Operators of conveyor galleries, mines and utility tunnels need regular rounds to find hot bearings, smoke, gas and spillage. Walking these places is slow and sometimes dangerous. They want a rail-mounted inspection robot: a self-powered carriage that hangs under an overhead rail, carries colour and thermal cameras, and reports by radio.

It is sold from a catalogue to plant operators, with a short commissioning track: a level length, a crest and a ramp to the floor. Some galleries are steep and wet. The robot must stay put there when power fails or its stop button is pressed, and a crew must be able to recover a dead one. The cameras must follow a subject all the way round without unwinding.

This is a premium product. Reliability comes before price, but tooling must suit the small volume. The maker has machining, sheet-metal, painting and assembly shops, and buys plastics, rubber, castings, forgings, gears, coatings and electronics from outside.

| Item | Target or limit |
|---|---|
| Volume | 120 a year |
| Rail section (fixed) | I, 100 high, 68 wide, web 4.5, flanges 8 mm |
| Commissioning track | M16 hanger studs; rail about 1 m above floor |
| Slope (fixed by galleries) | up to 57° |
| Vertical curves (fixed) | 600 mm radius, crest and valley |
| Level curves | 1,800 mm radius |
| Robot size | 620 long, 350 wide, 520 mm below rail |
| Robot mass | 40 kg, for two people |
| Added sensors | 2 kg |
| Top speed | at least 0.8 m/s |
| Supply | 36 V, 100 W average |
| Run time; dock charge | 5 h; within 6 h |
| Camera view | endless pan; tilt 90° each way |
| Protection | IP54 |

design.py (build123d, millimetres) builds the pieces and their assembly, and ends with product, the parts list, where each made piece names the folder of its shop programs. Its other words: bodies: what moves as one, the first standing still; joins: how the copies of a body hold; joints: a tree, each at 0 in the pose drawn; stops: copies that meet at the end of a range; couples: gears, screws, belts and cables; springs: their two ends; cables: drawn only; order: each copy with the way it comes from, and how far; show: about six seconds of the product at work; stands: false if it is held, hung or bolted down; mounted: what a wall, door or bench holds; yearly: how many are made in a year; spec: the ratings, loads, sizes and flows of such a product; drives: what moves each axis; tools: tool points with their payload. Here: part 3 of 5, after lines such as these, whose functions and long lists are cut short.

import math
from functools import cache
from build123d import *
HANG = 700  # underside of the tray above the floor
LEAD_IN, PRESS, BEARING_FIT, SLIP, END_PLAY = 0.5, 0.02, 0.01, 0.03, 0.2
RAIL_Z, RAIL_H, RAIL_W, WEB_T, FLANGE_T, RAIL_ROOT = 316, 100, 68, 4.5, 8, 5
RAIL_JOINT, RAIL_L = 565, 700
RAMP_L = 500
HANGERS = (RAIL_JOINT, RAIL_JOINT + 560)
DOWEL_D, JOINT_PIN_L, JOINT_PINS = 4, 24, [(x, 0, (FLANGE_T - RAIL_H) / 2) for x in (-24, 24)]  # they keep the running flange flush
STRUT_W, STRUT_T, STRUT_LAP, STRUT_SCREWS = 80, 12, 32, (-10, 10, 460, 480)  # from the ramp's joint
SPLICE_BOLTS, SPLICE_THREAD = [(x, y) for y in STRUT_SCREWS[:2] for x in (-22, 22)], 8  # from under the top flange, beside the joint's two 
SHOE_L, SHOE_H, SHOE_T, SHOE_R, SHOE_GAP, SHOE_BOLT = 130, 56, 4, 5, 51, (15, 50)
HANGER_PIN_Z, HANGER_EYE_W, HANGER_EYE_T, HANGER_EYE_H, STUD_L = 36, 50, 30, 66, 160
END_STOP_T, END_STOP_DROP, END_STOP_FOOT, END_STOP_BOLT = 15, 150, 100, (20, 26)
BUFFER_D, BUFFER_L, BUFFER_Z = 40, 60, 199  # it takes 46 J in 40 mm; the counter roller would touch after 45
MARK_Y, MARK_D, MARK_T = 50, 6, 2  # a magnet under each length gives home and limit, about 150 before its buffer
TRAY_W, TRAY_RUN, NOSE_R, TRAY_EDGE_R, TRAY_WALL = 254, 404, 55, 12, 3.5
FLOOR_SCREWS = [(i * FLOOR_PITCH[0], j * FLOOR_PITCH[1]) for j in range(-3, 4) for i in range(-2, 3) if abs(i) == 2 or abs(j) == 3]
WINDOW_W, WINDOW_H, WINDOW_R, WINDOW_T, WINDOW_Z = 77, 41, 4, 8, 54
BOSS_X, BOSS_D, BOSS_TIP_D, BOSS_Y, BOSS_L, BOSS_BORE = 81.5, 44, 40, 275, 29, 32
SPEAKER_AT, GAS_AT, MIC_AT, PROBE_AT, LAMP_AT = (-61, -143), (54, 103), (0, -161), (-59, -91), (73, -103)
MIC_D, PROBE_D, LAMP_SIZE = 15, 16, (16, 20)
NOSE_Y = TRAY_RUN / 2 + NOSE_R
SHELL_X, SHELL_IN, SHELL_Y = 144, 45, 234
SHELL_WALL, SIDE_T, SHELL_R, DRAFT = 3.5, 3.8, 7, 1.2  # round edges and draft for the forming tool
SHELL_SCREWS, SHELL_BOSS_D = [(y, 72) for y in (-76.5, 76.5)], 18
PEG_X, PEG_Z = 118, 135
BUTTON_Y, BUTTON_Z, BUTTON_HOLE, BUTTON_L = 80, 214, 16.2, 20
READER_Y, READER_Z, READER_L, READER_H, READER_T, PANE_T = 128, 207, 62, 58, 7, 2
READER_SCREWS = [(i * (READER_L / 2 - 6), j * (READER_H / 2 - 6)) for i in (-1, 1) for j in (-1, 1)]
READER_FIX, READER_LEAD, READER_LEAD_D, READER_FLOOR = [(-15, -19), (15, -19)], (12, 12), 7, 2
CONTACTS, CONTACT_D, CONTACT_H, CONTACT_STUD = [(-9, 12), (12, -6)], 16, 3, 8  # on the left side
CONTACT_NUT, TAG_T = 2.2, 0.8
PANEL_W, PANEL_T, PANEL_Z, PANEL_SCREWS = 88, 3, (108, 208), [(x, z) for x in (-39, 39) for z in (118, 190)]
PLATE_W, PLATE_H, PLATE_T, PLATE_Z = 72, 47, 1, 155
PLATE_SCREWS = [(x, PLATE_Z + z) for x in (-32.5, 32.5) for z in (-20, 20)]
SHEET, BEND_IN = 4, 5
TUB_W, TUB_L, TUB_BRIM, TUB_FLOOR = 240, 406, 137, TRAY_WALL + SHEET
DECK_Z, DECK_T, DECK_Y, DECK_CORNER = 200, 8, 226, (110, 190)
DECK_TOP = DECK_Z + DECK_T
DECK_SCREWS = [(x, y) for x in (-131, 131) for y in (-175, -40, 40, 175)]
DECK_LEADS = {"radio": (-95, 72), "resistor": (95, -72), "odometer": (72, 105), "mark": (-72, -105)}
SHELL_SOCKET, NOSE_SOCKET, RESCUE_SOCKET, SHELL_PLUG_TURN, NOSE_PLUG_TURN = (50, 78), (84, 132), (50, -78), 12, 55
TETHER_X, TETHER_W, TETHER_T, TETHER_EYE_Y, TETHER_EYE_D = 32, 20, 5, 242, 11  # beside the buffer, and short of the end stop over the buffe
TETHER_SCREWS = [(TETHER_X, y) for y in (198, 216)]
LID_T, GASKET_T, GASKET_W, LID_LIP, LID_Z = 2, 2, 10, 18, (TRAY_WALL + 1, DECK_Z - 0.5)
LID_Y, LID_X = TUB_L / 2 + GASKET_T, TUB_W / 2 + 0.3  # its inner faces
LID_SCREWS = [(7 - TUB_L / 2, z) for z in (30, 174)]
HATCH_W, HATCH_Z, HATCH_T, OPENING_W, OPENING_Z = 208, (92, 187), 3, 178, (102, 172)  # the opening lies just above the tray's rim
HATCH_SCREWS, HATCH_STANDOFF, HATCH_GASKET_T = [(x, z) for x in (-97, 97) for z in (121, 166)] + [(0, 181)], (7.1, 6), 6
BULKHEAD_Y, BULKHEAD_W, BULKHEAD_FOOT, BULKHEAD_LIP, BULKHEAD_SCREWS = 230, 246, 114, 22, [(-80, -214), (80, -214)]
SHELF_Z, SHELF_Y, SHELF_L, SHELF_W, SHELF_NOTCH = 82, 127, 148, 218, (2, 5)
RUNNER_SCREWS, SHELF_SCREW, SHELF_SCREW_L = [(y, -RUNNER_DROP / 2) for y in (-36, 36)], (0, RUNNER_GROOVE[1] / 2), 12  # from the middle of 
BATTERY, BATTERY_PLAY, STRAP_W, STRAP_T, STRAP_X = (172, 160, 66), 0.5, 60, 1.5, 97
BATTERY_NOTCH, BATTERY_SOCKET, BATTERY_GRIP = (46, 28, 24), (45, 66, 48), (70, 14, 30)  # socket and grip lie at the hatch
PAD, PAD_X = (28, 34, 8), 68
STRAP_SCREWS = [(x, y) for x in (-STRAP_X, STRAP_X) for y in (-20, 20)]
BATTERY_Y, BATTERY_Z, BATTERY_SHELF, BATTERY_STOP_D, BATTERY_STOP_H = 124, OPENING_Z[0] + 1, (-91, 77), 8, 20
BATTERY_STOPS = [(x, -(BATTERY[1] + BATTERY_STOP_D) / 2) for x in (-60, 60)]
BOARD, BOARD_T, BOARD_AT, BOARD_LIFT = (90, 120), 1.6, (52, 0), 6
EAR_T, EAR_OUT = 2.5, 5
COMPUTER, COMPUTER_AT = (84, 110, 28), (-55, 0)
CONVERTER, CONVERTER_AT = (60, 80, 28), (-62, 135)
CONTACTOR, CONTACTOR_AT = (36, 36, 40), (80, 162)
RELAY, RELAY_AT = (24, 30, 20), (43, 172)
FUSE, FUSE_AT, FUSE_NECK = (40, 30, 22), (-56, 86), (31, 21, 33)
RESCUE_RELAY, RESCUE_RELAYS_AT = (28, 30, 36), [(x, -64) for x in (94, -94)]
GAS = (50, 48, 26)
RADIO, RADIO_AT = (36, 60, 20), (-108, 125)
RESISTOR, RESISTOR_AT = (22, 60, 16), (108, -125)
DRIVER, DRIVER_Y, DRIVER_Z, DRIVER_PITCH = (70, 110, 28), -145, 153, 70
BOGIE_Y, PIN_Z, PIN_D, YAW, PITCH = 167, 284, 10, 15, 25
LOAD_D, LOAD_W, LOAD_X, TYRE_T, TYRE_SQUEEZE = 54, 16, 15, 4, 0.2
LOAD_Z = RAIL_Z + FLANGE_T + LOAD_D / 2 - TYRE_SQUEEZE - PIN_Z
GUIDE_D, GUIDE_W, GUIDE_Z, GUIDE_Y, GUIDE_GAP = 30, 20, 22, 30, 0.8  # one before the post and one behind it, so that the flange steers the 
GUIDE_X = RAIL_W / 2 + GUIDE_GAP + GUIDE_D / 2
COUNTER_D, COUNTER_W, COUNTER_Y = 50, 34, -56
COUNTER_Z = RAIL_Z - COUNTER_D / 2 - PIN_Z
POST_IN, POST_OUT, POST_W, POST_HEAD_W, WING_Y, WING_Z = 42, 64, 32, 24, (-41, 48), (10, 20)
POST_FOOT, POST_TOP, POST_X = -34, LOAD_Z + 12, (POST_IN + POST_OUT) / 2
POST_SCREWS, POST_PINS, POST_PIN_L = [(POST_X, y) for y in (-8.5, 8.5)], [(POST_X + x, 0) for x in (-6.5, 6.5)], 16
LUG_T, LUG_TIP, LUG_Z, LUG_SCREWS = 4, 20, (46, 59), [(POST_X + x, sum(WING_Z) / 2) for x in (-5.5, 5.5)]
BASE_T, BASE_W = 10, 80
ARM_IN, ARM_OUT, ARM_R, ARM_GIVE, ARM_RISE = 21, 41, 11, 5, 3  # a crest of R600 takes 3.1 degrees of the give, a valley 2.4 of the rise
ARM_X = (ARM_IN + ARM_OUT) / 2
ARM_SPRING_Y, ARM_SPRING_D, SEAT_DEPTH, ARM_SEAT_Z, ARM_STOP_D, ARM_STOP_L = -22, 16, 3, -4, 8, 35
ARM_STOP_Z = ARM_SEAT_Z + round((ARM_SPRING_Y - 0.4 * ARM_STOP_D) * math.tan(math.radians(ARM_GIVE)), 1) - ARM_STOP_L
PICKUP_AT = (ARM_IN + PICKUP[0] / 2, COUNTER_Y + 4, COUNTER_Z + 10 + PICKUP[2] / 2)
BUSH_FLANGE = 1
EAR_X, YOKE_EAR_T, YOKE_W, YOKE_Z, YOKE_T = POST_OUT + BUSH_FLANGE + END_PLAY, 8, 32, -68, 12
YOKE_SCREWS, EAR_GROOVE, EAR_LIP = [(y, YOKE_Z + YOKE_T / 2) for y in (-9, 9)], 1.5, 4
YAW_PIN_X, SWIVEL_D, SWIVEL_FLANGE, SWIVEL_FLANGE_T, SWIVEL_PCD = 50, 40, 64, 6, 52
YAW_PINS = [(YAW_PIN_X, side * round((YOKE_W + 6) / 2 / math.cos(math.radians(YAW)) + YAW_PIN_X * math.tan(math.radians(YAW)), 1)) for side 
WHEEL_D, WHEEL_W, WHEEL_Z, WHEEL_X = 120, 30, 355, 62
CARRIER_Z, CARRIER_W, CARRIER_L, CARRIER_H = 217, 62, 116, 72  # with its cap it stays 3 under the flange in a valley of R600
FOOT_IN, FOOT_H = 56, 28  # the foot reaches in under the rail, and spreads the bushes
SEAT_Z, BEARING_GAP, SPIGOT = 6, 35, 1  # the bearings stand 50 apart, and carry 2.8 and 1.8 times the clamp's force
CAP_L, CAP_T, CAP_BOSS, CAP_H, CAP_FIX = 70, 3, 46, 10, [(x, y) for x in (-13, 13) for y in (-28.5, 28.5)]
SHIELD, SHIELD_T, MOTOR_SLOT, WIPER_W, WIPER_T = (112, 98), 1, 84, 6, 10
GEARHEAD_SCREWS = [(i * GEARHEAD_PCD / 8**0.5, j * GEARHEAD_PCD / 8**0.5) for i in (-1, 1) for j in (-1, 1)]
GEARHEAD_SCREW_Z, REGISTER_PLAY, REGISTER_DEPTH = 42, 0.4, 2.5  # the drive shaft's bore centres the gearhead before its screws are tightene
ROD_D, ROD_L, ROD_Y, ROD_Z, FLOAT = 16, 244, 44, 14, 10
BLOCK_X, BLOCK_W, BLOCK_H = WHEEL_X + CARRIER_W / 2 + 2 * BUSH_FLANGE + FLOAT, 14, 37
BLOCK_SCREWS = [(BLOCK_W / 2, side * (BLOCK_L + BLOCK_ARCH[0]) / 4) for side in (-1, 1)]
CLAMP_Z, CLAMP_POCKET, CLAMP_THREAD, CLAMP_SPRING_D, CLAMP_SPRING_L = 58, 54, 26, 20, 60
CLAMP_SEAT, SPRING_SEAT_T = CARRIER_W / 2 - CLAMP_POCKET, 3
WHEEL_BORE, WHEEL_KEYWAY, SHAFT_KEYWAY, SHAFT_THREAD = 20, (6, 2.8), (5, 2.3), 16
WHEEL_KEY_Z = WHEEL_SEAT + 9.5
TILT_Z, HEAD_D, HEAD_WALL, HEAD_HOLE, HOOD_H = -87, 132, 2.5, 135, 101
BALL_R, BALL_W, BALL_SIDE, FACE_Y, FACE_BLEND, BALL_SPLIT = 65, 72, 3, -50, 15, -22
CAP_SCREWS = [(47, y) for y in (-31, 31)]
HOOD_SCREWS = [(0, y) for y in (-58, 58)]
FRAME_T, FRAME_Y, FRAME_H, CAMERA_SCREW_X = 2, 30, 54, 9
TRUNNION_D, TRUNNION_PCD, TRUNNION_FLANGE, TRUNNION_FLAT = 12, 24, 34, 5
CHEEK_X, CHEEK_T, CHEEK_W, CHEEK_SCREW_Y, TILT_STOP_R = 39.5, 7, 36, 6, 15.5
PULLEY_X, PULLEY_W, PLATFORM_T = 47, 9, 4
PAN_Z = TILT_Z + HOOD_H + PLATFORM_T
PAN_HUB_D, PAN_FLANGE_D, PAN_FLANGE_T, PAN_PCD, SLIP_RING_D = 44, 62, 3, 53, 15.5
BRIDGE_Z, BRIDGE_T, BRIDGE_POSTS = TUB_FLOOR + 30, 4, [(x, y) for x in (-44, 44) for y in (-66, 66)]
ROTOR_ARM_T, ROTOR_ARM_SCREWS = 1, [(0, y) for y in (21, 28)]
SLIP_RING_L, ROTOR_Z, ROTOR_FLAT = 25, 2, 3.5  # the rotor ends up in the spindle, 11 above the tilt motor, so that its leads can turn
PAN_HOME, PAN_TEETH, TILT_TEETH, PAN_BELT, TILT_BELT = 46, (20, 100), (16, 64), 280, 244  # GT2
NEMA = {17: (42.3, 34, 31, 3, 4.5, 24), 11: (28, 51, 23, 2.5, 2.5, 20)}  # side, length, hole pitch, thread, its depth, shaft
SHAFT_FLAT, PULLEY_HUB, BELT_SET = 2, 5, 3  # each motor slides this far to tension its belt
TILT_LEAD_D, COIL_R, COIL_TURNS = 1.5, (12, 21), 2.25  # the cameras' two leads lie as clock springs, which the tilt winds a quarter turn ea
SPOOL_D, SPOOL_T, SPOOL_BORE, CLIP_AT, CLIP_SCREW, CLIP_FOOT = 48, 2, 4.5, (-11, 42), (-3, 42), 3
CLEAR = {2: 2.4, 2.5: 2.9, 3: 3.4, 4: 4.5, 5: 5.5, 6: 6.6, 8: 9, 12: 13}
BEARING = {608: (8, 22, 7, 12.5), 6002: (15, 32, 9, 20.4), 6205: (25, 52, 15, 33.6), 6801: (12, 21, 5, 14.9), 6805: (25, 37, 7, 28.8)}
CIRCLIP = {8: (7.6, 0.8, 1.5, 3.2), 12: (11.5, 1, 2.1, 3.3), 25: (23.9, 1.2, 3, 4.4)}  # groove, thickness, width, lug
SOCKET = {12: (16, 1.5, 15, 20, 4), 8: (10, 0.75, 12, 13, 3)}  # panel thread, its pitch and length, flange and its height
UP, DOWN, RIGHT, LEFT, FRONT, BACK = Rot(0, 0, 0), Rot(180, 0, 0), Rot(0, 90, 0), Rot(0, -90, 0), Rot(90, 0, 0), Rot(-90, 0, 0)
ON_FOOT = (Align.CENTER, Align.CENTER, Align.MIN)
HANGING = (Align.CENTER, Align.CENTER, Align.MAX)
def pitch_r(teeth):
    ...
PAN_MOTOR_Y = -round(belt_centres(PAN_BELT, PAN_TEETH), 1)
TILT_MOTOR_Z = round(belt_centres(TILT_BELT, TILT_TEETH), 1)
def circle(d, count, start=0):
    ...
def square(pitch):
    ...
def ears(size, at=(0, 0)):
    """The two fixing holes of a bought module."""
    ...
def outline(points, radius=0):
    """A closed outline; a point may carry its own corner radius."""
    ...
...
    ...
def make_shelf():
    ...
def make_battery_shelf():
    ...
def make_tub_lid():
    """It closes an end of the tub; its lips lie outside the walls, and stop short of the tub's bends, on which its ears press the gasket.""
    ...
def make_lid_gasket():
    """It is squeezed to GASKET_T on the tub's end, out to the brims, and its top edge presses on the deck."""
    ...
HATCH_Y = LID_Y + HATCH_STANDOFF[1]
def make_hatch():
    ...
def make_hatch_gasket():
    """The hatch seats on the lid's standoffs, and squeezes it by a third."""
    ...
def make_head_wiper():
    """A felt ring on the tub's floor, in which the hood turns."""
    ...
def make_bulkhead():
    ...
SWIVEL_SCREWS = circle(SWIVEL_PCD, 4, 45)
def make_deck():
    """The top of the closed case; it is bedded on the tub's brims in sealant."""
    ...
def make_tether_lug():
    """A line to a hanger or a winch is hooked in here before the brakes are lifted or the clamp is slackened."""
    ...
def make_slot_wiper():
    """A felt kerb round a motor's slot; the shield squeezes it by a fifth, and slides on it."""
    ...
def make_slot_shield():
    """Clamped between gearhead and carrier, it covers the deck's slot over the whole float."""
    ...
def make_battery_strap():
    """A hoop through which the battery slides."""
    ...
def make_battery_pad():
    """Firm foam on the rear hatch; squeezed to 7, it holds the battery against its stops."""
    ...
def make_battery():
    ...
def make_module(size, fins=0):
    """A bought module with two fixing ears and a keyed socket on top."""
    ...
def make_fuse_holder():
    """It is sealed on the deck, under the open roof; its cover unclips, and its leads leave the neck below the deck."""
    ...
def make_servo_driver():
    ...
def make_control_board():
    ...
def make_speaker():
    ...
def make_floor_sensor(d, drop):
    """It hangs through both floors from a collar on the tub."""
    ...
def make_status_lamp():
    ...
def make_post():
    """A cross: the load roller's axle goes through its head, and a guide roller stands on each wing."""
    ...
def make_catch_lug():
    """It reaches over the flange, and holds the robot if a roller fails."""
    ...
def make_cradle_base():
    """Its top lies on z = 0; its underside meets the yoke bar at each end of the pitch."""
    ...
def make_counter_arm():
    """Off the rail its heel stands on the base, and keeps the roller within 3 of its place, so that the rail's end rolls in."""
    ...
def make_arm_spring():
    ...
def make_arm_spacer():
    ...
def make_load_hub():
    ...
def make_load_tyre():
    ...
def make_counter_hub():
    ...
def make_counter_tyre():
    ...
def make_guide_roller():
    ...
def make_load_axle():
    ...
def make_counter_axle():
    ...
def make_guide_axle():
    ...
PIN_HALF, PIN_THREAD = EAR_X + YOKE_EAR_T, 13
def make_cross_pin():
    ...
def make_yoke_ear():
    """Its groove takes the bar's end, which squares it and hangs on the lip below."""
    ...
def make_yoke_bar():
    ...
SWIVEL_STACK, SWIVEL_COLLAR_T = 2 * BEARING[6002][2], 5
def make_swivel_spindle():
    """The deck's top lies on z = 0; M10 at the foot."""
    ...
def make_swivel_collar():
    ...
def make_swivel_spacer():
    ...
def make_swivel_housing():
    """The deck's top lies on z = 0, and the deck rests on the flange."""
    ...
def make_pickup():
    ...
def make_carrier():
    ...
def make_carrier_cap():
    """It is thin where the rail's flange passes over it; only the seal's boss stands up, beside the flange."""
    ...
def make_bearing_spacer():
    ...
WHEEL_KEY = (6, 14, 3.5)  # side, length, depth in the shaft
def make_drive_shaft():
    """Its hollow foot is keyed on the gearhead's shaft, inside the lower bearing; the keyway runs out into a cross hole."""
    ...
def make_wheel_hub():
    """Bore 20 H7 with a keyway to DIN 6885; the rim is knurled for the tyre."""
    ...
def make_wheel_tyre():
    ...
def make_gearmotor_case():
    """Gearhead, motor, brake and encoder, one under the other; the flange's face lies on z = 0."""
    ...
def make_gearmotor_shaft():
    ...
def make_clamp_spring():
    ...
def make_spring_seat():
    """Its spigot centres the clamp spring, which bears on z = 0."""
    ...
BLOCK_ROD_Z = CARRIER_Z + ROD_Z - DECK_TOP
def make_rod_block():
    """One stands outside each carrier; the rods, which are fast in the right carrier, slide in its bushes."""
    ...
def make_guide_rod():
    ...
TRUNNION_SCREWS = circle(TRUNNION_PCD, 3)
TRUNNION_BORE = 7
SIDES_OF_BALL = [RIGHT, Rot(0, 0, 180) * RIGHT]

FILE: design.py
def make_camera(w, h, body_l, lens_d):
    """A camera module; its back lies on z = 0."""
    length = FRAME_Y - FACE_Y - 6
    with BuildPart() as camera:
        Box(w, h, body_l, align=ON_FOOT)
        fillet(camera.edges().filter_by(Axis.Z), 3)
        Cylinder(lens_d / 2, length, align=ON_FOOT)
        add(at(hole(lens_d - 6, 2), [(0, 0, length)]) + at(hole(3, 6), [(x, 0, 0) for x in (-CAMERA_SCREW_X, CAMERA_SCREW_X)], DOWN), mode=Mode.SUBTRACT)
    return camera.part


TRUNNION_SEAT = CHEEK_X + 0.5
STOP_CAM_T, STOP_PIN_D, TRUNNION_TIP = 3, 3, 2.5
TRUNNION_CLIPS = [PULLEY_X + w - BALL_W / 2 for w in (PULLEY_W, STOP_CAM_T)]


def trunnion_to(clip):
    """The ball's side lies on z = 0; a flat drives the pulley or the stop cam."""
    groove, t, *_ = CIRCLIP[TRUNNION_D]
    shoulder, d = TRUNNION_SEAT - BALL_W / 2, TRUNNION_D - 0.01
    with BuildPart() as trunnion:
        add(turned([(TRUNNION_FLANGE, 3), (14.5, shoulder), (TRUNNION_D + BEARING_FIT, shoulder + BEARING[6801][2]), (d, clip), (groove, clip + t + 0.1), (d, clip + TRUNNION_TIP)], TRUNNION_BORE, lead=0.3))
        add(at(sunk(3, 3), [(x, y, 3) for x, y in TRUNNION_SCREWS]), mode=Mode.SUBTRACT)
        with Locations((TRUNNION_FLAT, 0, PULLEY_X - BALL_W / 2)):
            Box(3, TRUNNION_D, 20, align=(Align.MIN, Align.CENTER, Align.MIN), mode=Mode.SUBTRACT)
    return trunnion.part


def make_trunnion():
    return trunnion_to(TRUNNION_CLIPS[0])


def make_short_trunnion():
    return trunnion_to(TRUNNION_CLIPS[1])


def flatted_bore(play):
    with BuildSketch() as bore:
        Circle(TRUNNION_D / 2 + play)
        with Locations((TRUNNION_FLAT + play, 0)):
            Rectangle(3, TRUNNION_D, align=(Align.MIN, Align.CENTER), mode=Mode.SUBTRACT)
    return bore.sketch


def make_stop_cam():
    """Its lobe meets the cheek's pin just past each end of the tilt, and faces the home sensor on the way to one of them."""
    with BuildPart() as cam:
        with BuildSketch() as lobe:
            Circle(TILT_STOP_R + 3)
            with Locations((3, 0)):
                Rectangle(40, 40, align=(Align.MAX, Align.CENTER), mode=Mode.SUBTRACT)
            Circle(TILT_STOP_R - 4)
            fillet(lobe.vertices().filter_by_position(Axis.X, 2.9, 3.1), 0.5)
            add(flatted_bore(0.05), mode=Mode.SUBTRACT)
        extrude(amount=STOP_CAM_T)
    return cam.part


SPOOL_Z = TRUNNION_CLIPS[1] + TRUNNION_TIP
COILS_X = [BALL_W / 2 + SPOOL_Z + SPOOL_T + 1 + k * (TILT_LEAD_D + 0.1) for k in range(2)]


def make_cable_bush():
    """It turns with the ball. The leads are bedded in sealant in its bore and round their elbow; its flange keeps their coils off cam and pin."""
    r, bore, mouth = TRUNNION_BORE / 2 - 0.1, SPOOL_BORE / 2, 1.5
    with BuildPart() as bush:
        with BuildSketch(Plane.XZ):
            foot = -SPOOL_Z - BALL_SIDE - FRAME_T - 1
            add(outline([(bore, foot), (r - 0.3, foot), (r, foot + 1), (r, 0), (SPOOL_D / 2, 0), (SPOOL_D / 2, SPOOL_T), (bore + mouth, SPOOL_T), (bore, SPOOL_T - mouth)]))
        revolve(axis=Axis.Z)
    return bush.part


def make_lead_clip():
    """On the left cheek; the coils' outer ends are bedded in its slot."""
    low, high = COILS_X[0] - TILT_LEAD_D / 2 - CHEEK_X - CHEEK_T, COILS_X[1] + TILT_LEAD_D - CHEEK_X - CHEEK_T
    with BuildPart() as clip:
        with BuildSketch():
            with Locations(((CLIP_AT[0] + CLIP_SCREW[0]) / 2, CLIP_AT[1])):
                RectangleRounded(CLIP_SCREW[0] - CLIP_AT[0] + 8, 10, 2)
            with Locations(CLIP_SCREW):
                Circle(CLEAR[3] / 2, mode=Mode.SUBTRACT)
        extrude(amount=CLIP_FOOT)
        with BuildSketch(), Locations(CLIP_AT):
            RectangleRounded(8, 10, 2)
        extrude(amount=high)
        with Locations((*CLIP_AT, low)):
            Box(TILT_LEAD_D + 0.1, 10, high, align=ON_FOOT, mode=Mode.SUBTRACT)
    return clip.part


TILT_MOTOR_SCREWS = [(x, TILT_MOTOR_Z + y) for x, y in square(NEMA[11][2])]
TILT_MOTOR_SLOTS = [(5, 3), (3, CHEEK_T)]  # width and depth for head and shank


def make_cheek():
    """It lies flat: y is the head's height. Both cheeks have the motor's slots and the holes of stop pin and lead clip."""
    half = CHEEK_W / 2
    with BuildPart() as cheek:
        with BuildSketch():
            add(outline([(-half, -half, half - 1), (half, -half, half - 1), (half, HOOD_H), (-half, HOOD_H)]))
            with Locations((0, TILT_MOTOR_Z)):
                SlotCenterToCenter(BELT_SET, 22.1, rotation=90, mode=Mode.SUBTRACT)
            with Locations((0, TILT_STOP_R)):
                Circle((STOP_PIN_D - PRESS) / 2, mode=Mode.SUBTRACT)
            with Locations(CLIP_SCREW):
                Circle(3 / 2, mode=Mode.SUBTRACT)
        extrude(amount=CHEEK_T)
        add(at(seat(BEARING[6801][1] - BEARING_FIT, 5.5), [(0, 0, 0)], DOWN) + at(hole(18, CHEEK_T), [(0, 0, CHEEK_T)]), mode=Mode.SUBTRACT)
        for w, depth in TILT_MOTOR_SLOTS:
            with BuildSketch(Plane.XY.offset(CHEEK_T)):
                with Locations(TILT_MOTOR_SCREWS):
                    SlotCenterToCenter(BELT_SET, w, rotation=90)
            extrude(amount=-depth, mode=Mode.SUBTRACT)
        add(at(tapped(3, 5), [(x, HOOD_H, CHEEK_T / 2) for x in (-CHEEK_SCREW_Y, CHEEK_SCREW_Y)], BACK), mode=Mode.SUBTRACT)
    return cheek.part


CHEEK_SCREWS = [(side * (CHEEK_X + CHEEK_T / 2), y) for side in (-1, 1) for y in (-CHEEK_SCREW_Y, CHEEK_SCREW_Y)]
PAN_SCREWS = circle(PAN_PCD, 4, 45)


def make_platform():
    with BuildPart() as platform:
        with BuildSketch():
            Circle(HEAD_D / 2 - 1)
            for d, places in ((34, [(0, 0)]), (3, PAN_SCREWS + ROTOR_ARM_SCREWS), (CLEAR[3], CHEEK_SCREWS + HOOD_SCREWS), (10, [(side * x, y) for x, y in CAP_SCREWS for side in (-1, 1)])):
                with Locations(places):
                    Circle(d / 2, mode=Mode.SUBTRACT)
        extrude(amount=PLATFORM_T)
    return platform.part


PAN_STACK = 2 * BEARING[6805][2]
PAN_NECK = BRIDGE_Z - PAN_Z
SPINDLE_TOP = ROTOR_Z + 8 + SLIP_RING_L


def make_pan_hub():
    with BuildPart() as hub:
        add(turned([(PAN_FLANGE_D, PAN_FLANGE_T), (PAN_HUB_D - 0.04, PAN_STACK + 2)], [(BEARING[6805][1] - BEARING_FIT, PAN_STACK), (33, PAN_STACK + 2)]))
        add(at(hole(CLEAR[3], PAN_FLANGE_T), [(x, y, PAN_FLANGE_T) for x, y in PAN_SCREWS]), mode=Mode.SUBTRACT)
    return hub.part


def make_pan_spindle():
    """Hollow, with M25 x 1.5 on top."""
    return turned([(28.5, 0), (24.99, PAN_NECK + 1), (25, SPINDLE_TOP)], SLIP_RING_D + 0.1, start=-2)


def make_pan_spacer():
    return turned([(28.5, PAN_NECK - PAN_STACK)], 25.1, lead=0.3)


def make_pan_bridge():
    side, _, pitch, *_ = NEMA[17]
    x, y = BRIDGE_POSTS[-1][0] + 7, BRIDGE_POSTS[-1][1] + 7
    with BuildPart() as bridge:
        with BuildSketch():
            nose = PAN_MOTOR_Y - side / 2 - 3
            add(outline([(x, y), (-x, y), (-x, -y), (-side / 2 - 3, nose), (side / 2 + 3, nose), (x, -y)], 5))
            motor = [(u, PAN_MOTOR_Y + v) for u, v in square(pitch)]
            for d, places in ((25.2, [(0, 0)]), (CLEAR[3], BRIDGE_POSTS), (8.2, [(0, PAN_HOME)])):
                with Locations(places):
                    Circle(d / 2, mode=Mode.SUBTRACT)
            for w, places in ((22.2, [(0, PAN_MOTOR_Y)]), (CLEAR[3], motor)):
                with Locations(places):
                    SlotCenterToCenter(BELT_SET, w, rotation=90, mode=Mode.SUBTRACT)
        extrude(amount=BRIDGE_T)
    return bridge.part


def make_slip_ring_stator():
    return turned([(SLIP_RING_D, 0), (22, 2)], [(8.2, -2), (6, 2)], start=-SLIP_RING_L, lead=0)


def make_slip_ring_rotor():
    foot = ROTOR_Z - SPINDLE_TOP
    with BuildPart() as rotor:
        add(turned([(8, -2)], start=foot, lead=0))
        with Locations((0, ROTOR_FLAT, foot)):
            Box(8, 2, 7, align=(Align.CENTER, Align.MIN, Align.MIN), mode=Mode.SUBTRACT)
    return rotor.part


ROTOR_ARM_FOLD = [(ROTOR_ARM_SCREWS[1][1] + 4.5, -PLATFORM_T - ROTOR_ARM_T / 2), (ROTOR_FLAT + ROTOR_ARM_T / 2, -PLATFORM_T - ROTOR_ARM_T / 2), (ROTOR_FLAT + ROTOR_ARM_T / 2, ROTOR_Z + 6)]


def make_rotor_arm():
    """Its finger reaches up the spindle to the rotor's flat, and turns it with the head, so that the leads needn't."""
    half = [(2, 0), (2, 10), (4.5, 16), (4.5, 40)]
    with BuildPart() as arm:
        with BuildSketch(Plane.YZ):
            add(folded(ROTOR_ARM_FOLD, ROTOR_ARM_T, ROTOR_ARM_T))
        extrude(amount=5, both=True)
        with BuildSketch():
            add(outline(half + [(-x, y) for x, y in half[::-1]]))
            with Locations(ROTOR_ARM_SCREWS):
                Circle(CLEAR[3] / 2, mode=Mode.SUBTRACT)
        extrude(amount=20, both=True, mode=Mode.INTERSECT)
    return arm.part


def make_stepper_case(frame):
    side, length, pitch, thread, deep, _ = NEMA[frame]
    with BuildPart() as case:
        Box(side, side, length, align=HANGING)
        chamfer(case.edges().filter_by(Axis.Z), side / 11)
        Cylinder(22 / 2, 2, align=ON_FOOT)
        add(at(hole(5.2, 9), [(0, 0, 2)]) + at(hole(thread, deep), square(pitch)), mode=Mode.SUBTRACT)
    return case.part


def make_stepper_shaft(frame):
    with BuildPart() as shaft:
        add(turned([(5, NEMA[frame][-1])], start=-7, lead=0.3))
        with Locations((SHAFT_FLAT, 0, 2.2)):
            Box(2, 5, 30, align=(Align.MIN, Align.CENTER, Align.MIN), mode=Mode.SUBTRACT)
    return shaft.part


def make_pulley(teeth, bore, hub=0, screws=()):
    """A flanged GT2 pulley for a 6 mm belt; a hub, if it has one, lies below z = 0 and holds a set screw."""
    r = pitch_r(teeth) - 0.254
    with BuildPart() as pulley:
        with BuildSketch(Plane.XY.offset(1)):
            Circle(r)
            with PolarLocations(r, teeth):
                Rectangle(1.5, 1.2, mode=Mode.SUBTRACT)
        extrude(amount=PULLEY_W - 2)
        with Locations((0, 0, 0), (0, 0, PULLEY_W - 1)):
            Cylinder(r + 1.7, 1, align=ON_FOOT)
        if hub:
            Cylinder(r + 1.7, hub, align=HANGING)
            add(at(hole(3, 10), [(10, 0, -hub / 2)], RIGHT), mode=Mode.SUBTRACT)
        extrude(bore, 20, both=True, mode=Mode.SUBTRACT)
        if screws:
            add(at(hole(CLEAR[3], PULLEY_W), [(x, y, PULLEY_W) for x, y in screws]), mode=Mode.SUBTRACT)
    return pulley.part


def make_belt(teeth, centres):
    """The large pulley lies at the origin, the small one on +y."""
    def band(grow):
        small, large = (pitch_r(n) - 0.254 + grow for n in teeth)
        s = (large - small) / centres
        c = math.sqrt(1 - s * s)
        with BuildSketch() as sketch:
            with BuildLine():
                ThreePointArc((large * c, large * s), (0, -large), (-large * c, large * s))
                ThreePointArc((small * c, centres + small * s), (0, centres + small), (-small * c, centres + small * s))
                for side in (-1, 1):
                    Line((side * large * c, large * s), (side * small * c, centres + small * s))
            make_face()
        return sketch.sketch

    with BuildPart() as belt:
        extrude(band(0.7) - band(0), 3, both=True)
    return belt.part


def make_home_sensor():
    with BuildPart() as sensor:
        Box(8, 12, 4, align=ON_FOOT)
        fillet(sensor.edges().filter_by(Axis.Z), 1)
    return sensor.part


# ---------------------------------------------------------------- places

BODY = Pos(0, 0, HANG)
HALF_TURNS = [UP, Rot(0, 0, 180)]
SIDES = [BODY * turn for turn in HALF_TURNS]  # right and left; also front and rear
BOGIES = [BODY * Pos(0, y, PIN_Z) for y in (-BOGIE_Y, BOGIE_Y)]
SWIVELS = [BODY * Pos(0, y, DECK_TOP) for y in (-BOGIE_Y, BOGIE_Y)]
CORNERS = [bogie * turn for bogie in BOGIES for turn in HALF_TURNS]  # front right, front left, rear right, rear left
LOADS = [corner * Pos(LOAD_X, 0, LOAD_Z) * RIGHT for corner in CORNERS]
GUIDES = [corner * Pos(GUIDE_X, y, GUIDE_Z + GUIDE_W) * DOWN for corner in CORNERS for y in (-GUIDE_Y, GUIDE_Y)]
COUNTERS = [corner * Pos(-COUNTER_W / 2, COUNTER_Y, COUNTER_Z) * RIGHT for corner in CORNERS]
CARRIERS = [side * Pos(WHEEL_X, 0, CARRIER_Z) for side in SIDES]
SHELVES = [BODY * Pos(0, -SHELF_Y, SHELF_Z), BODY * Pos(0, BATTERY_Y, BATTERY_Z)]
RUNNERS = [BODY * Pos(0, y, z) * turn * Pos(-RUNNER_X, 0, 0) for turn in HALF_TURNS[::-1] for y, z in RUNNERS_AT]
HATCHES = [side * Pos(0, -HATCH_Y, 0) * FRONT for side in SIDES]
SHELL_PLUGS = [side * Pos(*SHELL_SOCKET, DECK_TOP + SOCKET[12][4]) * Rot(0, 0, SHELL_PLUG_TURN) for side in SIDES]
NOSE_PLUGS = [side * Pos(*NOSE_SOCKET, DECK_TOP + SOCKET[8][4]) * Rot(0, 0, NOSE_PLUG_TURN) for side in SIDES]
ALONG_X = Location(Plane.YZ)
READERS = [side * Pos(SHELL_X, READER_Y, READER_Z) * ALONG_X for side in SIDES]
PANELS = [side * Pos(0, -BULKHEAD_Y, 0) * FRONT for side in SIDES]

RAIL_TOP = BODY * Pos(0, 0, RAIL_Z + RAIL_H)
SHOES = [RAIL_TOP * Pos(0, y, 0) for y in HANGERS]
RAIL = BODY * Pos(0, RAIL_JOINT, RAIL_Z + RAIL_H / 2)
RAMP, STRUT = RAIL * BEND_END, RAIL * STRUT_AT
END_STOPS = [frame * Pos(0, length - END_STOP_FOOT, -RAIL_H / 2) * Rot(0, 180, 0) for frame, length in ((RAIL, RAIL_L), (RAMP, RAMP_L))]
BLOCKS = [side * Pos(BLOCK_X, 0, DECK_TOP) for side in SIDES]
TAG_Z = READER_T - CONTACT_NUT - TAG_T
TAGS = [READERS[1] * Pos(*p, TAG_Z) * Rot(0, 0, turn) for p, turn in zip(CONTACTS, (0, 90))]
HEAD = BODY * Pos(0, 0, TILT_Z)
TRUNNIONS = [HEAD * way * Pos(0, 0, BALL_W / 2) for way in SIDES_OF_BALL]
CHEEKS = [HEAD * turn * Pos(CHEEK_X, 0, 0) * ALONG_X for turn in HALF_TURNS]
TILT_MOTOR = CHEEKS[0] * Pos(0, TILT_MOTOR_Z, 0)
PAN = BODY * Pos(0, 0, PAN_Z)
PAN_MOTOR = BODY * Pos(0, PAN_MOTOR_Y, BRIDGE_Z + BRIDGE_T) * DOWN
PINIONS = [PAN * Pos(0, PAN_MOTOR_Y, PAN_FLANGE_T + PULLEY_W) * DOWN, TILT_MOTOR * Pos(0, 0, PULLEY_X - CHEEK_X)]
TRAVEL = RAIL_JOINT + RAIL_L - END_STOP_FOOT - BUFFER_L - BULKHEAD_Y - PANEL_T


def on(frames, points, way=UP):
    """The places of the same points in each frame."""
    return [frame * Pos(*p) * way for frame in frames for p in points]


def raised(points, z):
    return [(x, y, z) for x, y in points]


def copies(places, piece):
    return [place * piece for place in places]


def bearing_places(frames, number, w):
    return on(frames, [(0, 0, 0), (0, 0, w - BEARING[number][2])])


ROLLER_BEARINGS = bearing_places(LOADS, 608, LOAD_W) + bearing_places(COUNTERS, 608, COUNTER_W) + bearing_places(GUIDES, 608, GUIDE_W)
AXLE_NUTS = on(CORNERS, [(POST_OUT, 0, LOAD_Z)], RIGHT) + on(CORNERS, [(ARM_OUT, COUNTER_Y, COUNTER_Z)], RIGHT) + on(GUIDES, [(0, 0, GUIDE_Z + GUIDE_W - WING_Z[0])])
SWIVEL_BEARINGS = bearing_places(on(SWIVELS, [(0, 0, -SWIVEL_STACK)]), 6002, SWIVEL_STACK)
SHAFT_BEARINGS = bearing_places(on(CARRIERS, [(0, 0, SEAT_Z)]), 6205, CARRIER_H - SPIGOT - SEAT_Z)
PAN_BEARINGS = bearing_places([PAN], 6805, PAN_STACK)
TILT_BEARINGS = on(CHEEKS, [(0, 0, TRUNNION_SEAT - CHEEK_X)])
MODULE_SCREWS = (on([BODY], raised([p for m in FLOOR_MODULES for p in ears(*m)], TUB_FLOOR + EAR_T)) + on(SHELVES[:1], raised(ears(COMPUTER, COMPUTER_AT), EAR_T))
                 + on([BODY], raised([p for m in DECK_MODULES for p in ears(*m)], DECK_TOP + EAR_T)))

if __name__ == "__main__":
    assembly = Compound(children=[
        RAIL * make_rail(),  # Rail-1
        RAIL * make_rail_bend(),  # Rail bend-1
        RAMP * make_ramp(),  # Ramp-1
        *copies([place * Pos(0, 0, -JOINT_PIN_L / 2) for place in on([RAIL, RAMP], JOINT_PINS, FRONT)], make_dowel(DOWEL_D, JOINT_PIN_L)),  # Joint pin
        *copies([frame * Pos(*mark) for frame, mark in zip((RAIL, RAMP), MARKS)], make_ring(0, MARK_D, MARK_T)),  # Mark magnet
        STRUT * make_strut(),  # Strut-1
        *copies(on([STRUT], [(0, y, STRUT_T / 2) for y in STRUT_SCREWS]), make_ring(6.4, 12, 1.6)),  # Strut washer
        *copies(on([STRUT], [(0, y, STRUT_T / 2 + 1.6) for y in STRUT_SCREWS]), make_screw("cap", 6, 20)),  # Strut screw with thread lock
        *copies(on([STRUT], raised(SPLICE_BOLTS, -STRUT_T / 2 - FLANGE_T), DOWN), make_ring(6.4, 12, 1.6)),  # Splice washer
        *copies(on([STRUT], raised(SPLICE_BOLTS, -STRUT_T / 2 - FLANGE_T - 1.6), DOWN), make_screw("hex", 6, 16)),  # Splice bolt with thread lock
        *copies(SHOES, make_hanger_shoe()),  # Hanger shoe
        *copies(on(SHOES, raised(SHOE_BOLTS, SHOE_T)), make_screw("cap", 6, 20)),  # Shoe screw
        *copies(on(SHOES, raised(SHOE_BOLTS, -FLANGE_T), DOWN), make_nut(6, 10, 5.2, 1.8)),  # Shoe nut
        *copies(on(SHOES, [(0, 0, HANGER_PIN_Z)]), make_hanger_eye()),  # Hanger eye
        *copies(on(SHOES, [(-SHOE_GAP / 2 - SHOE_T, 0, HANGER_PIN_Z)], LEFT), make_screw("hex", 12, 80)),  # Hanger bolt
        *copies(on(SHOES, [(SHOE_GAP / 2 + SHOE_T, 0, HANGER_PIN_Z)], RIGHT), make_nut(12, 18, 10.8, 3.6)),  # Hanger nut
        *copies(on(SHOES, [(0, 0, HANGER_PIN_Z + HANGER_EYE_H - 16 - 24 + STUD_L)]), turned([(16, 0)], start=-STUD_L)),  # Hanger stud
        *copies(on(SHOES, [(0, 0, HANGER_PIN_Z + HANGER_EYE_H - 16)]), make_nut(16, 24, 8)),  # Stud lock nut
        *copies(END_STOPS, make_end_stop()),  # End stop
        *copies(on(END_STOPS, raised(END_STOP_BOLTS, END_STOP_T)), make_screw("cap", 6, 35)),  # End stop screw
        *copies(on(END_STOPS, raised(END_STOP_BOLTS, -FLANGE_T), DOWN), make_nut(6, 10, 5.2, 1.8)),  # End stop nut
        *copies(on(END_STOPS, [(0, 0, RAIL_Z - BUFFER_Z)], FRONT), make_buffer()),  # Buffer
        *copies(on(END_STOPS, [(0, END_STOP_T, RAIL_Z - BUFFER_Z)], BACK), make_nut(8, 13, 4)),  # Buffer nut

        BODY * make_tray(),  # Tray-1
        *copies(on([BODY], raised(FLOOR_SCREWS, 0), DOWN), make_screw("sunk", 3, 8)),  # Tray screw
        *copies(on(SIDES, [(x, -BOSS_Y, WINDOW_Z) for x in (-BOSS_X, BOSS_X)], FRONT), make_sensor_boss()),  # Sensor boss
        *copies(on(SIDES, [(x, -BOSS_Y, WINDOW_Z) for x in (-BOSS_X, BOSS_X)], FRONT), make_ultrasonic_sensor()),  # Ultrasonic sensor
        *copies(on(SIDES, [(0, WINDOW_T - NOSE_Y - 0.5, WINDOW_Z)], FRONT), make_end_window()),  # End window
        *copies(on(SIDES, [(0, WINDOW_T - NOSE_Y - 0.5, WINDOW_Z)], FRONT), make_range_sensor()),  # Range sensor
        *copies(SIDES, make_side_shell()),  # Side shell
        *copies(on(SIDES, [(SHELL_X - SIDE_T, 0, 0)], ALONG_X), make_side_inset()),  # Side inset
        *copies([side * corner_facet(-1) for side in SIDES], make_corner_strip()),  # Corner strip
        *copies([side * corner_facet(1) for side in SIDES], make_mirrored_strip()),  # Mirrored strip
        *copies(on(SIDES, [(TUB_W / 2, y, z) for y, z in SHELL_SCREWS], RIGHT), make_shell_boss()),  # Shell boss
        *copies(on(SIDES, [(SHELL_X, y, z) for y, z in SHELL_SCREWS], RIGHT), make_screw("sunk", 4, 30)),  # Shell screw
        *copies(on(SIDES, [(PEG_X, -BULKHEAD_Y, PEG_Z)], FRONT), make_screw("cap", 4, 6)),  # Shell lock screw with thread lock
        *copies(READERS, make_reader_housing()),  # Reader housing
        *copies(on(READERS, raised(READER_FIX, -SIDE_T), DOWN), make_screw("button", 3, 8)),  # Reader screw
        READERS[0] * Pos(0, 4, READER_FLOOR) * make_coil_module(),  # Tag reader-1
        READERS[0] * Pos(0, 0, READER_T) * make_reader_pane(),  # Reader pane-1
        READERS[1] * Pos(0, 0, READER_T) * make_contact_pane(),  # Contact pane-1
        *copies(on(READERS[1:], raised(CONTACTS, READER_T + PANE_T)), make_charge_contact()),  # Charge contact
        *copies(on(READERS[1:], raised(CONTACTS, READER_T) + raised(CONTACTS, TAG_Z), DOWN), make_nut(4, 7, CONTACT_NUT)),  # Contact nut
        *copies(TAGS, make_ring_tag()),  # Contact tag
        *copies(on(READERS, raised(READER_SCREWS, READER_T + PANE_T)), make_screw("button", 2.5, 8)),  # Pane screw
        SIDES[0] * Pos(SHELL_X, BUTTON_Y, BUTTON_Z) * RIGHT * make_panel_button(22, 16),  # Stop button-1
        SIDES[1] * Pos(SHELL_X, BUTTON_Y, BUTTON_Z) * RIGHT * make_panel_button(14, 10),  # Main switch-1
        *copies(on(SIDES, [(SHELL_X - SIDE_T, BUTTON_Y, BUTTON_Z)], LEFT), make_nut(16, 19, 2.5)),  # Button nut
        *copies(PANELS, make_end_panel()),  # End panel
        *copies(on(PANELS, raised(PANEL_SCREWS, PANEL_T)), make_screw("button", 4, 8)),  # Panel screw with thread lock
        *copies(on(PANELS, [(0, 0, PANEL_T)]), make_name_plate()),  # Name plate
        *copies(on(PANELS, raised(PLATE_SCREWS, PANEL_T + PLATE_T)), make_screw("cap", 2, 4)),  # Plate screw

        BODY * make_chassis_tub(),  # Chassis tub-1
        *copies(RUNNERS, make_shelf_runner()),  # Shelf runner
        *copies(on(RUNNERS, [(-SHEET, y, z) for y, z in RUNNER_SCREWS], LEFT), make_screw("button", 4, 8)),  # Runner screw with thread lock
        SHELVES[0] * Pos(0, 0, -SHEET) * make_shelf(),  # Shelf-1
        SHELVES[1] * Pos(0, 0, -SHEET) * make_battery_shelf(),  # Battery shelf-1
        *copies(on(RUNNERS, [(RUNNER_X - SHELF_W / 2 + SHELF_NOTCH[0] - SHELF_SCREW_L, *SHELF_SCREW)], LEFT), make_set_screw(4, SHELF_SCREW_L)),  # Shelf screw with thread lock
        *copies(SIDES, make_tub_lid()),  # Tub lid
        *copies(on(SIDES, [(0, GASKET_T + 1 - LID_Y, 0)], FRONT), make_lid_gasket()),  # Lid gasket
        *copies([side * Pos(s * (LID_X + LID_T), y, z) * way for side in SIDES for s, way in ((1, RIGHT), (-1, LEFT)) for y, z in LID_SCREWS], make_screw("sunk", 3, 6)),  # Lid screw with thread lock
        *copies(on(HATCHES, raised(HATCH_SCREWS, -HATCH_STANDOFF[1])), make_ring(4, *HATCH_STANDOFF)),  # Hatch standoff
        *copies(HATCHES, make_hatch()),  # Hatch
        *copies(on(HATCHES, [(0, 0, -HATCH_GASKET_T)]), make_hatch_gasket()),  # Hatch gasket
        *copies(on(HATCHES, raised(HATCH_SCREWS, HATCH_T)), make_screw("button", 4, 8)),  # Hatch screw
        BODY * Pos(0, 0, TUB_FLOOR) * make_head_wiper(),  # Head wiper-1
        *copies(SIDES, make_bulkhead()),  # Bulkhead
        *copies(on(SIDES, raised(BULKHEAD_SCREWS, DECK_TOP)), make_screw("button", 4, 12)),  # Bulkhead screw
        BODY * Pos(0, 0, DECK_Z) * make_deck(),  # Deck-1
        *copies(on([BODY], raised(DECK_SCREWS, DECK_TOP)), make_screw("button", 4, 12)),  # Deck screw
        *copies(on([BODY], raised(DECK_LEADS.values(), DECK_TOP)), make_gland()),  # Deck gland
        SIDES[0] * Pos(*SHELL_SOCKET, DECK_TOP) * make_socket(12),  # Stop socket-1
        SIDES[1] * Pos(*SHELL_SOCKET, DECK_TOP) * make_socket(12),  # Charge socket-1
        SHELL_PLUGS[0] * make_angled_plug(12),  # Stop plug-1
        SHELL_PLUGS[1] * make_angled_plug(12),  # Charge plug-1
        *copies(on(SIDES, [(*NOSE_SOCKET, DECK_TOP)]), make_socket(8)),  # Nose socket
        *copies(NOSE_PLUGS, make_angled_plug(8)),  # Nose plug
        BODY * Pos(*RESCUE_SOCKET, DECK_TOP) * make_socket(12),  # Rescue socket-1
        BODY * Pos(*RESCUE_SOCKET, DECK_TOP + SOCKET[12][4]) * make_socket_cap(),  # Rescue cap-1
        BODY * Pos(0, 0, DECK_TOP) * make_tether_lug(),  # Tether lug-1
        *copies(on([BODY], raised(TETHER_SCREWS, DECK_TOP + TETHER_T)), make_screw("button", 5, 12)),  # Tether screw with thread lock
        *copies(on(SIDES, [(WHEEL_X, 0, DECK_TOP)]), make_slot_wiper()),  # Slot wiper
        *copies(on(SHELVES[1:], BATTERY_STOPS), make_ring(4, BATTERY_STOP_D, BATTERY_STOP_H)),  # Battery stop
        *copies(on(SHELVES[1:], raised(BATTERY_STOPS, -SHEET), DOWN), make_screw("button", 4, 12)),  # Battery stop screw
        *copies(on(HATCHES[1:], [(x, BATTERY_Z + (BATTERY[2] - BATTERY_NOTCH[2]) / 2, -PAD[2]) for x in (-PAD_X, PAD_X)]), make_battery_pad()),  # Battery pad
        SHELVES[1] * make_battery(),  # Battery-1
        SHELVES[1] * make_battery_strap(),  # Battery strap-1
        *copies(on(SHELVES[1:], raised(STRAP_SCREWS, STRAP_T)), make_screw("cap", 4, 6)),  # Strap screw with thread lock
        SHELVES[0] * Pos(*BOARD_AT, BOARD_LIFT) * make_control_board(),  # Control board-1
        *copies(on(SHELVES[:1], BOARD_SCREWS), make_ring(3.2, 6, BOARD_LIFT)),  # Board spacer
        *copies(on(SHELVES[:1], raised(BOARD_SCREWS, BOARD_LIFT + BOARD_T)), make_screw("cap", 3, 12)),  # Board screw
        *copies([BODY * Pos(s * (TUB_W / 2 - SHEET), DRIVER_Y, DRIVER_Z) * way for s, way in ((1, LEFT), (-1, RIGHT))], make_servo_driver()),  # Servo driver
        *copies([BODY * Pos(s * TUB_W / 2, y, z) * way for s, way in ((1, RIGHT), (-1, LEFT)) for y, z in DRIVER_SCREWS], make_screw("button", 4, 8)),  # Driver screw with thread lock
        BODY * Pos(*CONVERTER_AT, TUB_FLOOR) * make_module(CONVERTER, 7),  # Converter-1
        BODY * Pos(*CONTACTOR_AT, TUB_FLOOR) * make_module(CONTACTOR),  # Contactor-1
        BODY * Pos(*RELAY_AT, TUB_FLOOR) * make_module(RELAY),  # Precharge relay-1
        *copies(on([BODY], raised(RESCUE_RELAYS_AT, TUB_FLOOR)), make_module(RESCUE_RELAY)),  # Rescue relay
        BODY * Pos(*FUSE_AT, DECK_TOP) * make_fuse_holder(),  # Fuse holder-1
        BODY * Pos(*GAS_AT, TUB_FLOOR) * make_module(GAS),  # Gas sensor-1
        SHELVES[0] * Pos(*COMPUTER_AT) * make_module(COMPUTER, 9),  # Computer-1
        BODY * Pos(*RADIO_AT, DECK_TOP) * make_module(RADIO),  # Radio-1
        BODY * Pos(*RESISTOR_AT, DECK_TOP) * make_module(RESISTOR, 3),  # Braking resistor-1
        *copies(MODULE_SCREWS, make_screw("cap", 3, 6)),  # Module screw
        BODY * Pos(*SPEAKER_AT, TUB_FLOOR) * make_speaker(),  # Speaker-1
        BODY * Pos(*MIC_AT, TUB_FLOOR) * make_floor_sensor(MIC_D, 0),  # Microphone-1
        BODY * Pos(*PROBE_AT, TUB_FLOOR) * make_floor_sensor(PROBE_D, 8),  # Climate probe-1
        BODY * Pos(*LAMP_AT, TUB_FLOOR) * make_status_lamp(),  # Status lamp-1

        *copies(CORNERS, make_post()),  # Post
        *copies(on(CORNERS, raised(POST_PINS, POST_FOOT - BASE_T)), make_dowel(DOWEL_D, POST_PIN_L)),  # Post pin
        *copies(on(CORNERS, [(x, y, POST_FOOT - BASE_T + 6) for x, y in POST_SCREWS], DOWN), make_screw("cap", 6, 16)),  # Post screw with thread lock
        *copies(on(CORNERS, [(0, WING_Y[1] + LUG_T, 0)], FRONT), make_catch_lug()),  # Catch lug
        *copies(on(CORNERS, [(x, WING_Y[1] + LUG_T, z) for x, z in LUG_SCREWS], BACK), make_screw("cap", 5, 12)),  # Lug screw
        *copies(LOADS, make_load_hub()),  # Load roller hub
        *copies(LOADS, make_load_tyre()),  # Load roller tyre
        *copies(LOADS, make_load_axle()),  # Load axle
        *copies(COUNTERS, make_counter_hub()),  # Counter roller hub
        *copies(COUNTERS, make_counter_tyre()),  # Counter roller tyre
        *copies(COUNTERS, make_counter_axle()),  # Counter axle
        *copies(GUIDES, make_guide_roller()),  # Guide roller
        *copies(GUIDES, make_guide_axle()),  # Guide axle
        *copies(on(GUIDES, [(0, 0, BEARING[608][2])]), make_ring(8.2, 12, GUIDE_W - 2 * BEARING[608][2])),  # Guide spacer
        *copies(ROLLER_BEARINGS, make_inner_ring(608)),  # Roller bearing inner
        *copies(ROLLER_BEARINGS, make_outer_ring(608)),  # Roller bearing outer
        *copies(on(LOADS + COUNTERS + GUIDES, [(0, 0, -0.85)]), make_circlip(8)),  # Axle circlip
        *copies(AXLE_NUTS, make_nut(8, 13, 6.8, 2.4)),  # Axle nut
        *copies(CORNERS, make_counter_arm()),  # Counter arm
        *copies(on(CORNERS, [(POST_OUT, 0, 0), (ARM_OUT, 0, 0)], RIGHT) + on(CORNERS, [(ARM_IN, 0, 0)], LEFT), make_bush(PIN_D, 9)),  # Pin bush
        *copies(on(CORNERS, [(ARM_X, ARM_SPRING_Y, POST_FOOT - SEAT_DEPTH)]), make_arm_spring()),  # Arm spring
        *copies(on(CORNERS, [(ARM_X, ARM_SPRING_Y, ARM_STOP_Z)]), make_dowel(ARM_STOP_D, ARM_STOP_L)),  # Arm stop pin
        *copies(on(BOGIES, [(BUSH_FLANGE + END_PLAY - ARM_IN, 0, 0)], RIGHT), make_arm_spacer()),  # Arm spacer
        *copies(on(BOGIES, [(0, 0, POST_FOOT)]), make_cradle_base()),  # Cradle base
        *copies(on(BOGIES, [(0, 0, 0)], RIGHT), make_cross_pin()),  # Cross pin
        *copies(on(CORNERS, [(PIN_HALF, 0, 0)], RIGHT), make_ring(6.4, 18, 1.6)),  # Pin washer
        *copies(on(CORNERS, [(PIN_HALF + 1.6, 0, 0)], RIGHT), make_screw("button", 6, 12)),  # Pin screw
        *copies(on(CORNERS, [(EAR_X, 0, 0)], ALONG_X), make_yoke_ear()),  # Yoke ear
        *copies(on(CORNERS, [(PIN_HALF, y, z) for y, z in YOKE_SCREWS], RIGHT), make_screw("cap", 5, 16)),  # Ear screw
        *copies(on(BOGIES, [(0, 0, YOKE_Z)]), make_yoke_bar()),  # Yoke bar
        *copies(on(SWIVELS, raised(YAW_PINS, -DECK_T)), make_dowel(6, 24)),  # Yaw stop pin
        *copies(SWIVELS, make_swivel_spindle()),  # Swivel spindle
        *copies(SWIVELS, make_swivel_spacer()),  # Swivel spacer
        *copies(SWIVELS, make_swivel_housing()),  # Swivel housing
        *copies(SWIVEL_BEARINGS, make_inner_ring(6002)),  # Swivel bearing inner
        *copies(SWIVEL_BEARINGS, make_outer_ring(6002)),  # Swivel bearing outer
        *copies(on(SWIVELS, [(0, 0, -SWIVEL_STACK - 1.25)]), make_bore_circlip()),  # Swivel circlip
        *copies(on(SWIVELS, [(0, 0, -SWIVEL_STACK)], DOWN), make_swivel_collar()),  # Swivel collar
        *copies(on(SWIVELS, [(0, 0, -SWIVEL_STACK - SWIVEL_COLLAR_T)], DOWN), make_nut(10, 16, 8.4, 3)),  # Swivel nut
        *copies(on(SWIVELS, raised(SWIVEL_SCREWS, -DECK_T - SWIVEL_FLANGE_T), DOWN), make_screw("cap", 5, 12)),  # Swivel screw
        COUNTERS[2] * Pos(0, 0, COUNTER_W) * make_ring(26, 40, 3),  # Odometer ring-1
        CORNERS[2] * Pos(*PICKUP_AT) * make_pickup(),  # Odometer head-1
        CORNERS[1] * Pos(*PICKUP_AT) * make_pickup(),  # Mark sensor-1

        *copies(CARRIERS, make_carrier()),  # Carrier
        *copies(on(CARRIERS, [(0, 0, CARRIER_H)]), make_carrier_cap()),  # Carrier cap
        *copies(on(CARRIERS, raised(CAP_FIX, CARRIER_H + CAP_T)), make_screw("sunk", 4, 10)),  # Carrier cap screw
        *copies(on(CARRIERS, [(0, 0, CARRIER_H + CAP_H - 7)]), make_shaft_seal()),  # Shaft seal
        *copies(on(CARRIERS, [(0, 0, -SHIELD_T)]), make_slot_shield()),  # Slot shield
        *copies(on(CARRIERS, raised(GEARHEAD_SCREWS, GEARHEAD_SCREW_Z)), make_screw("cap", 5, 50)),  # Gearhead screw
        *copies(CARRIERS, make_drive_shaft()),  # Drive shaft
        *copies(SHAFT_BEARINGS, make_inner_ring(6205)),  # Shaft bearing inner
        *copies(SHAFT_BEARINGS, make_outer_ring(6205)),  # Shaft bearing outer
        *copies(on(CARRIERS, [(0, 0, SEAT_Z + BEARING[6205][2])]), make_bearing_spacer()),  # Bearing spacer
        *copies(on(CARRIERS, [(0, 0, SEAT_Z - 1.25)]), make_circlip(25)),  # Shaft circlip
        *copies([BODY * Pos(x, 0, CARRIER_Z - SHIELD_T) for x in (WHEEL_X, -WHEEL_X)], make_gearmotor_case()),  # Gearmotor
        *copies(on(CARRIERS, [(0, 0, -SHIELD_T)]), make_gearmotor_shaft()),  # Gearmotor shaft

        *copies(on(CARRIERS, [(WHEEL_BORE / 2 - WHEEL_KEY[2], 0, WHEEL_KEY_Z)], RIGHT), make_key(*WHEEL_KEY[:2])),  # Wheel key
        *copies(on(CARRIERS, [(0, 0, WHEEL_Z - CARRIER_Z)]), make_wheel_hub()),  # Drive wheel hub
        *copies(on(CARRIERS, [(0, 0, WHEEL_Z - CARRIER_Z)]), make_wheel_tyre()),  # Drive wheel tyre
        *copies(on(CARRIERS, [(0, 0, WHEEL_Z + WHEEL_W - CARRIER_Z)]), make_ring(8.4, 24, 2)),  # Wheel washer
        *copies(on(CARRIERS, [(0, 0, WHEEL_Z + WHEEL_W + 2 - CARRIER_Z)]), make_screw("button", 8, 16)),  # Wheel screw with thread lock
        *copies([c * Pos(x, y, ROD_Z) * way for c in CARRIERS for x, way in ((CARRIER_W / 2, RIGHT), (-FOOT_IN, LEFT)) for y in (-ROD_Y, ROD_Y)], make_bush(ROD_D, 12)),  # Rod bush
        *copies(BLOCKS, make_rod_block()),  # Rod block
        *copies(on(BLOCKS, [(0, y, BLOCK_ROD_Z) for y in (-ROD_Y, ROD_Y)], LEFT), make_bush(ROD_D, 12)),  # Block bush
        *copies(on(BLOCKS, raised(BLOCK_SCREWS, BLOCK_H)), make_screw("cap", 6, 45)),  # Block screw
        *copies(on(SIDES, [(0, -ROD_Y, CARRIER_Z + ROD_Z)], RIGHT), make_guide_rod()),  # Guide rod
        *copies(on([CARRIERS[0] * turn for turn in HALF_TURNS], [(0, -ROD_Y - ROD_D / 2 - 6, ROD_Z)], FRONT), make_set_screw(5, 6)),  # Rod set screw
        *copies(on(CARRIERS, [(CLAMP_SEAT, -ROD_Y, CLAMP_Z)], RIGHT), make_clamp_spring()),  # Clamp spring
        *copies(on(CARRIERS, [(CLAMP_SEAT + CLAMP_SPRING_L, -ROD_Y, CLAMP_Z)], RIGHT), make_spring_seat()),  # Spring seat
        *copies(on(CARRIERS, [(CLAMP_SEAT + CLAMP_SPRING_L + SPRING_SEAT_T, -ROD_Y, CLAMP_Z)], RIGHT), make_screw("cap", 8, 150)),  # Clamp screw
        *copies(on(CARRIERS, [(-CARRIER_W / 2, ROD_Y, CLAMP_Z)], LEFT), make_nut(8, 13, 4)),  # Clamp jam nut

        BODY * Pos(0, 0, BRIDGE_Z) * make_pan_bridge(),  # Pan bridge-1
        *copies(on([BODY], raised(BRIDGE_POSTS, TUB_FLOOR)), make_nut(3, 5.5, BRIDGE_Z - TUB_FLOOR)),  # Bridge standoff
        *copies(on([BODY], raised(BRIDGE_POSTS, TRAY_WALL), DOWN), make_screw("sunk", 3, 8)),  # Standoff screw
        *copies(on([BODY], raised(BRIDGE_POSTS, BRIDGE_Z + BRIDGE_T)), make_screw("cap", 3, 10)),  # Bridge screw
        PAN * make_pan_spindle(),  # Pan spindle-1
        PAN * Pos(0, 0, PAN_STACK) * make_pan_spacer(),  # Pan spacer-1
        PAN * Pos(0, 0, PAN_NECK + BRIDGE_T) * make_clamp_collar(),  # Pan nut-1
        *copies(PAN_BEARINGS, make_inner_ring(6805)),  # Pan bearing inner
        *copies(PAN_BEARINGS, make_outer_ring(6805)),  # Pan bearing outer
        PAN * make_pan_hub(),  # Pan hub-1
        PAN * Pos(0, 0, PAN_FLANGE_T) * make_pulley(PAN_TEETH[1], Circle(PAN_HUB_D / 2), screws=PAN_SCREWS),  # Pan pulley-1
        *copies(on([PAN], raised(PAN_SCREWS, PAN_FLANGE_T + PULLEY_W)), make_screw("cap", 3, 16)),  # Pan pulley screw
        PAN * Pos(0, 0, PAN_FLANGE_T + PULLEY_W / 2) * HALF_TURNS[1] * make_belt(PAN_TEETH, -PAN_MOTOR_Y),  # Pan belt-1
        PAN_MOTOR * make_stepper_case(17),  # Pan motor-1
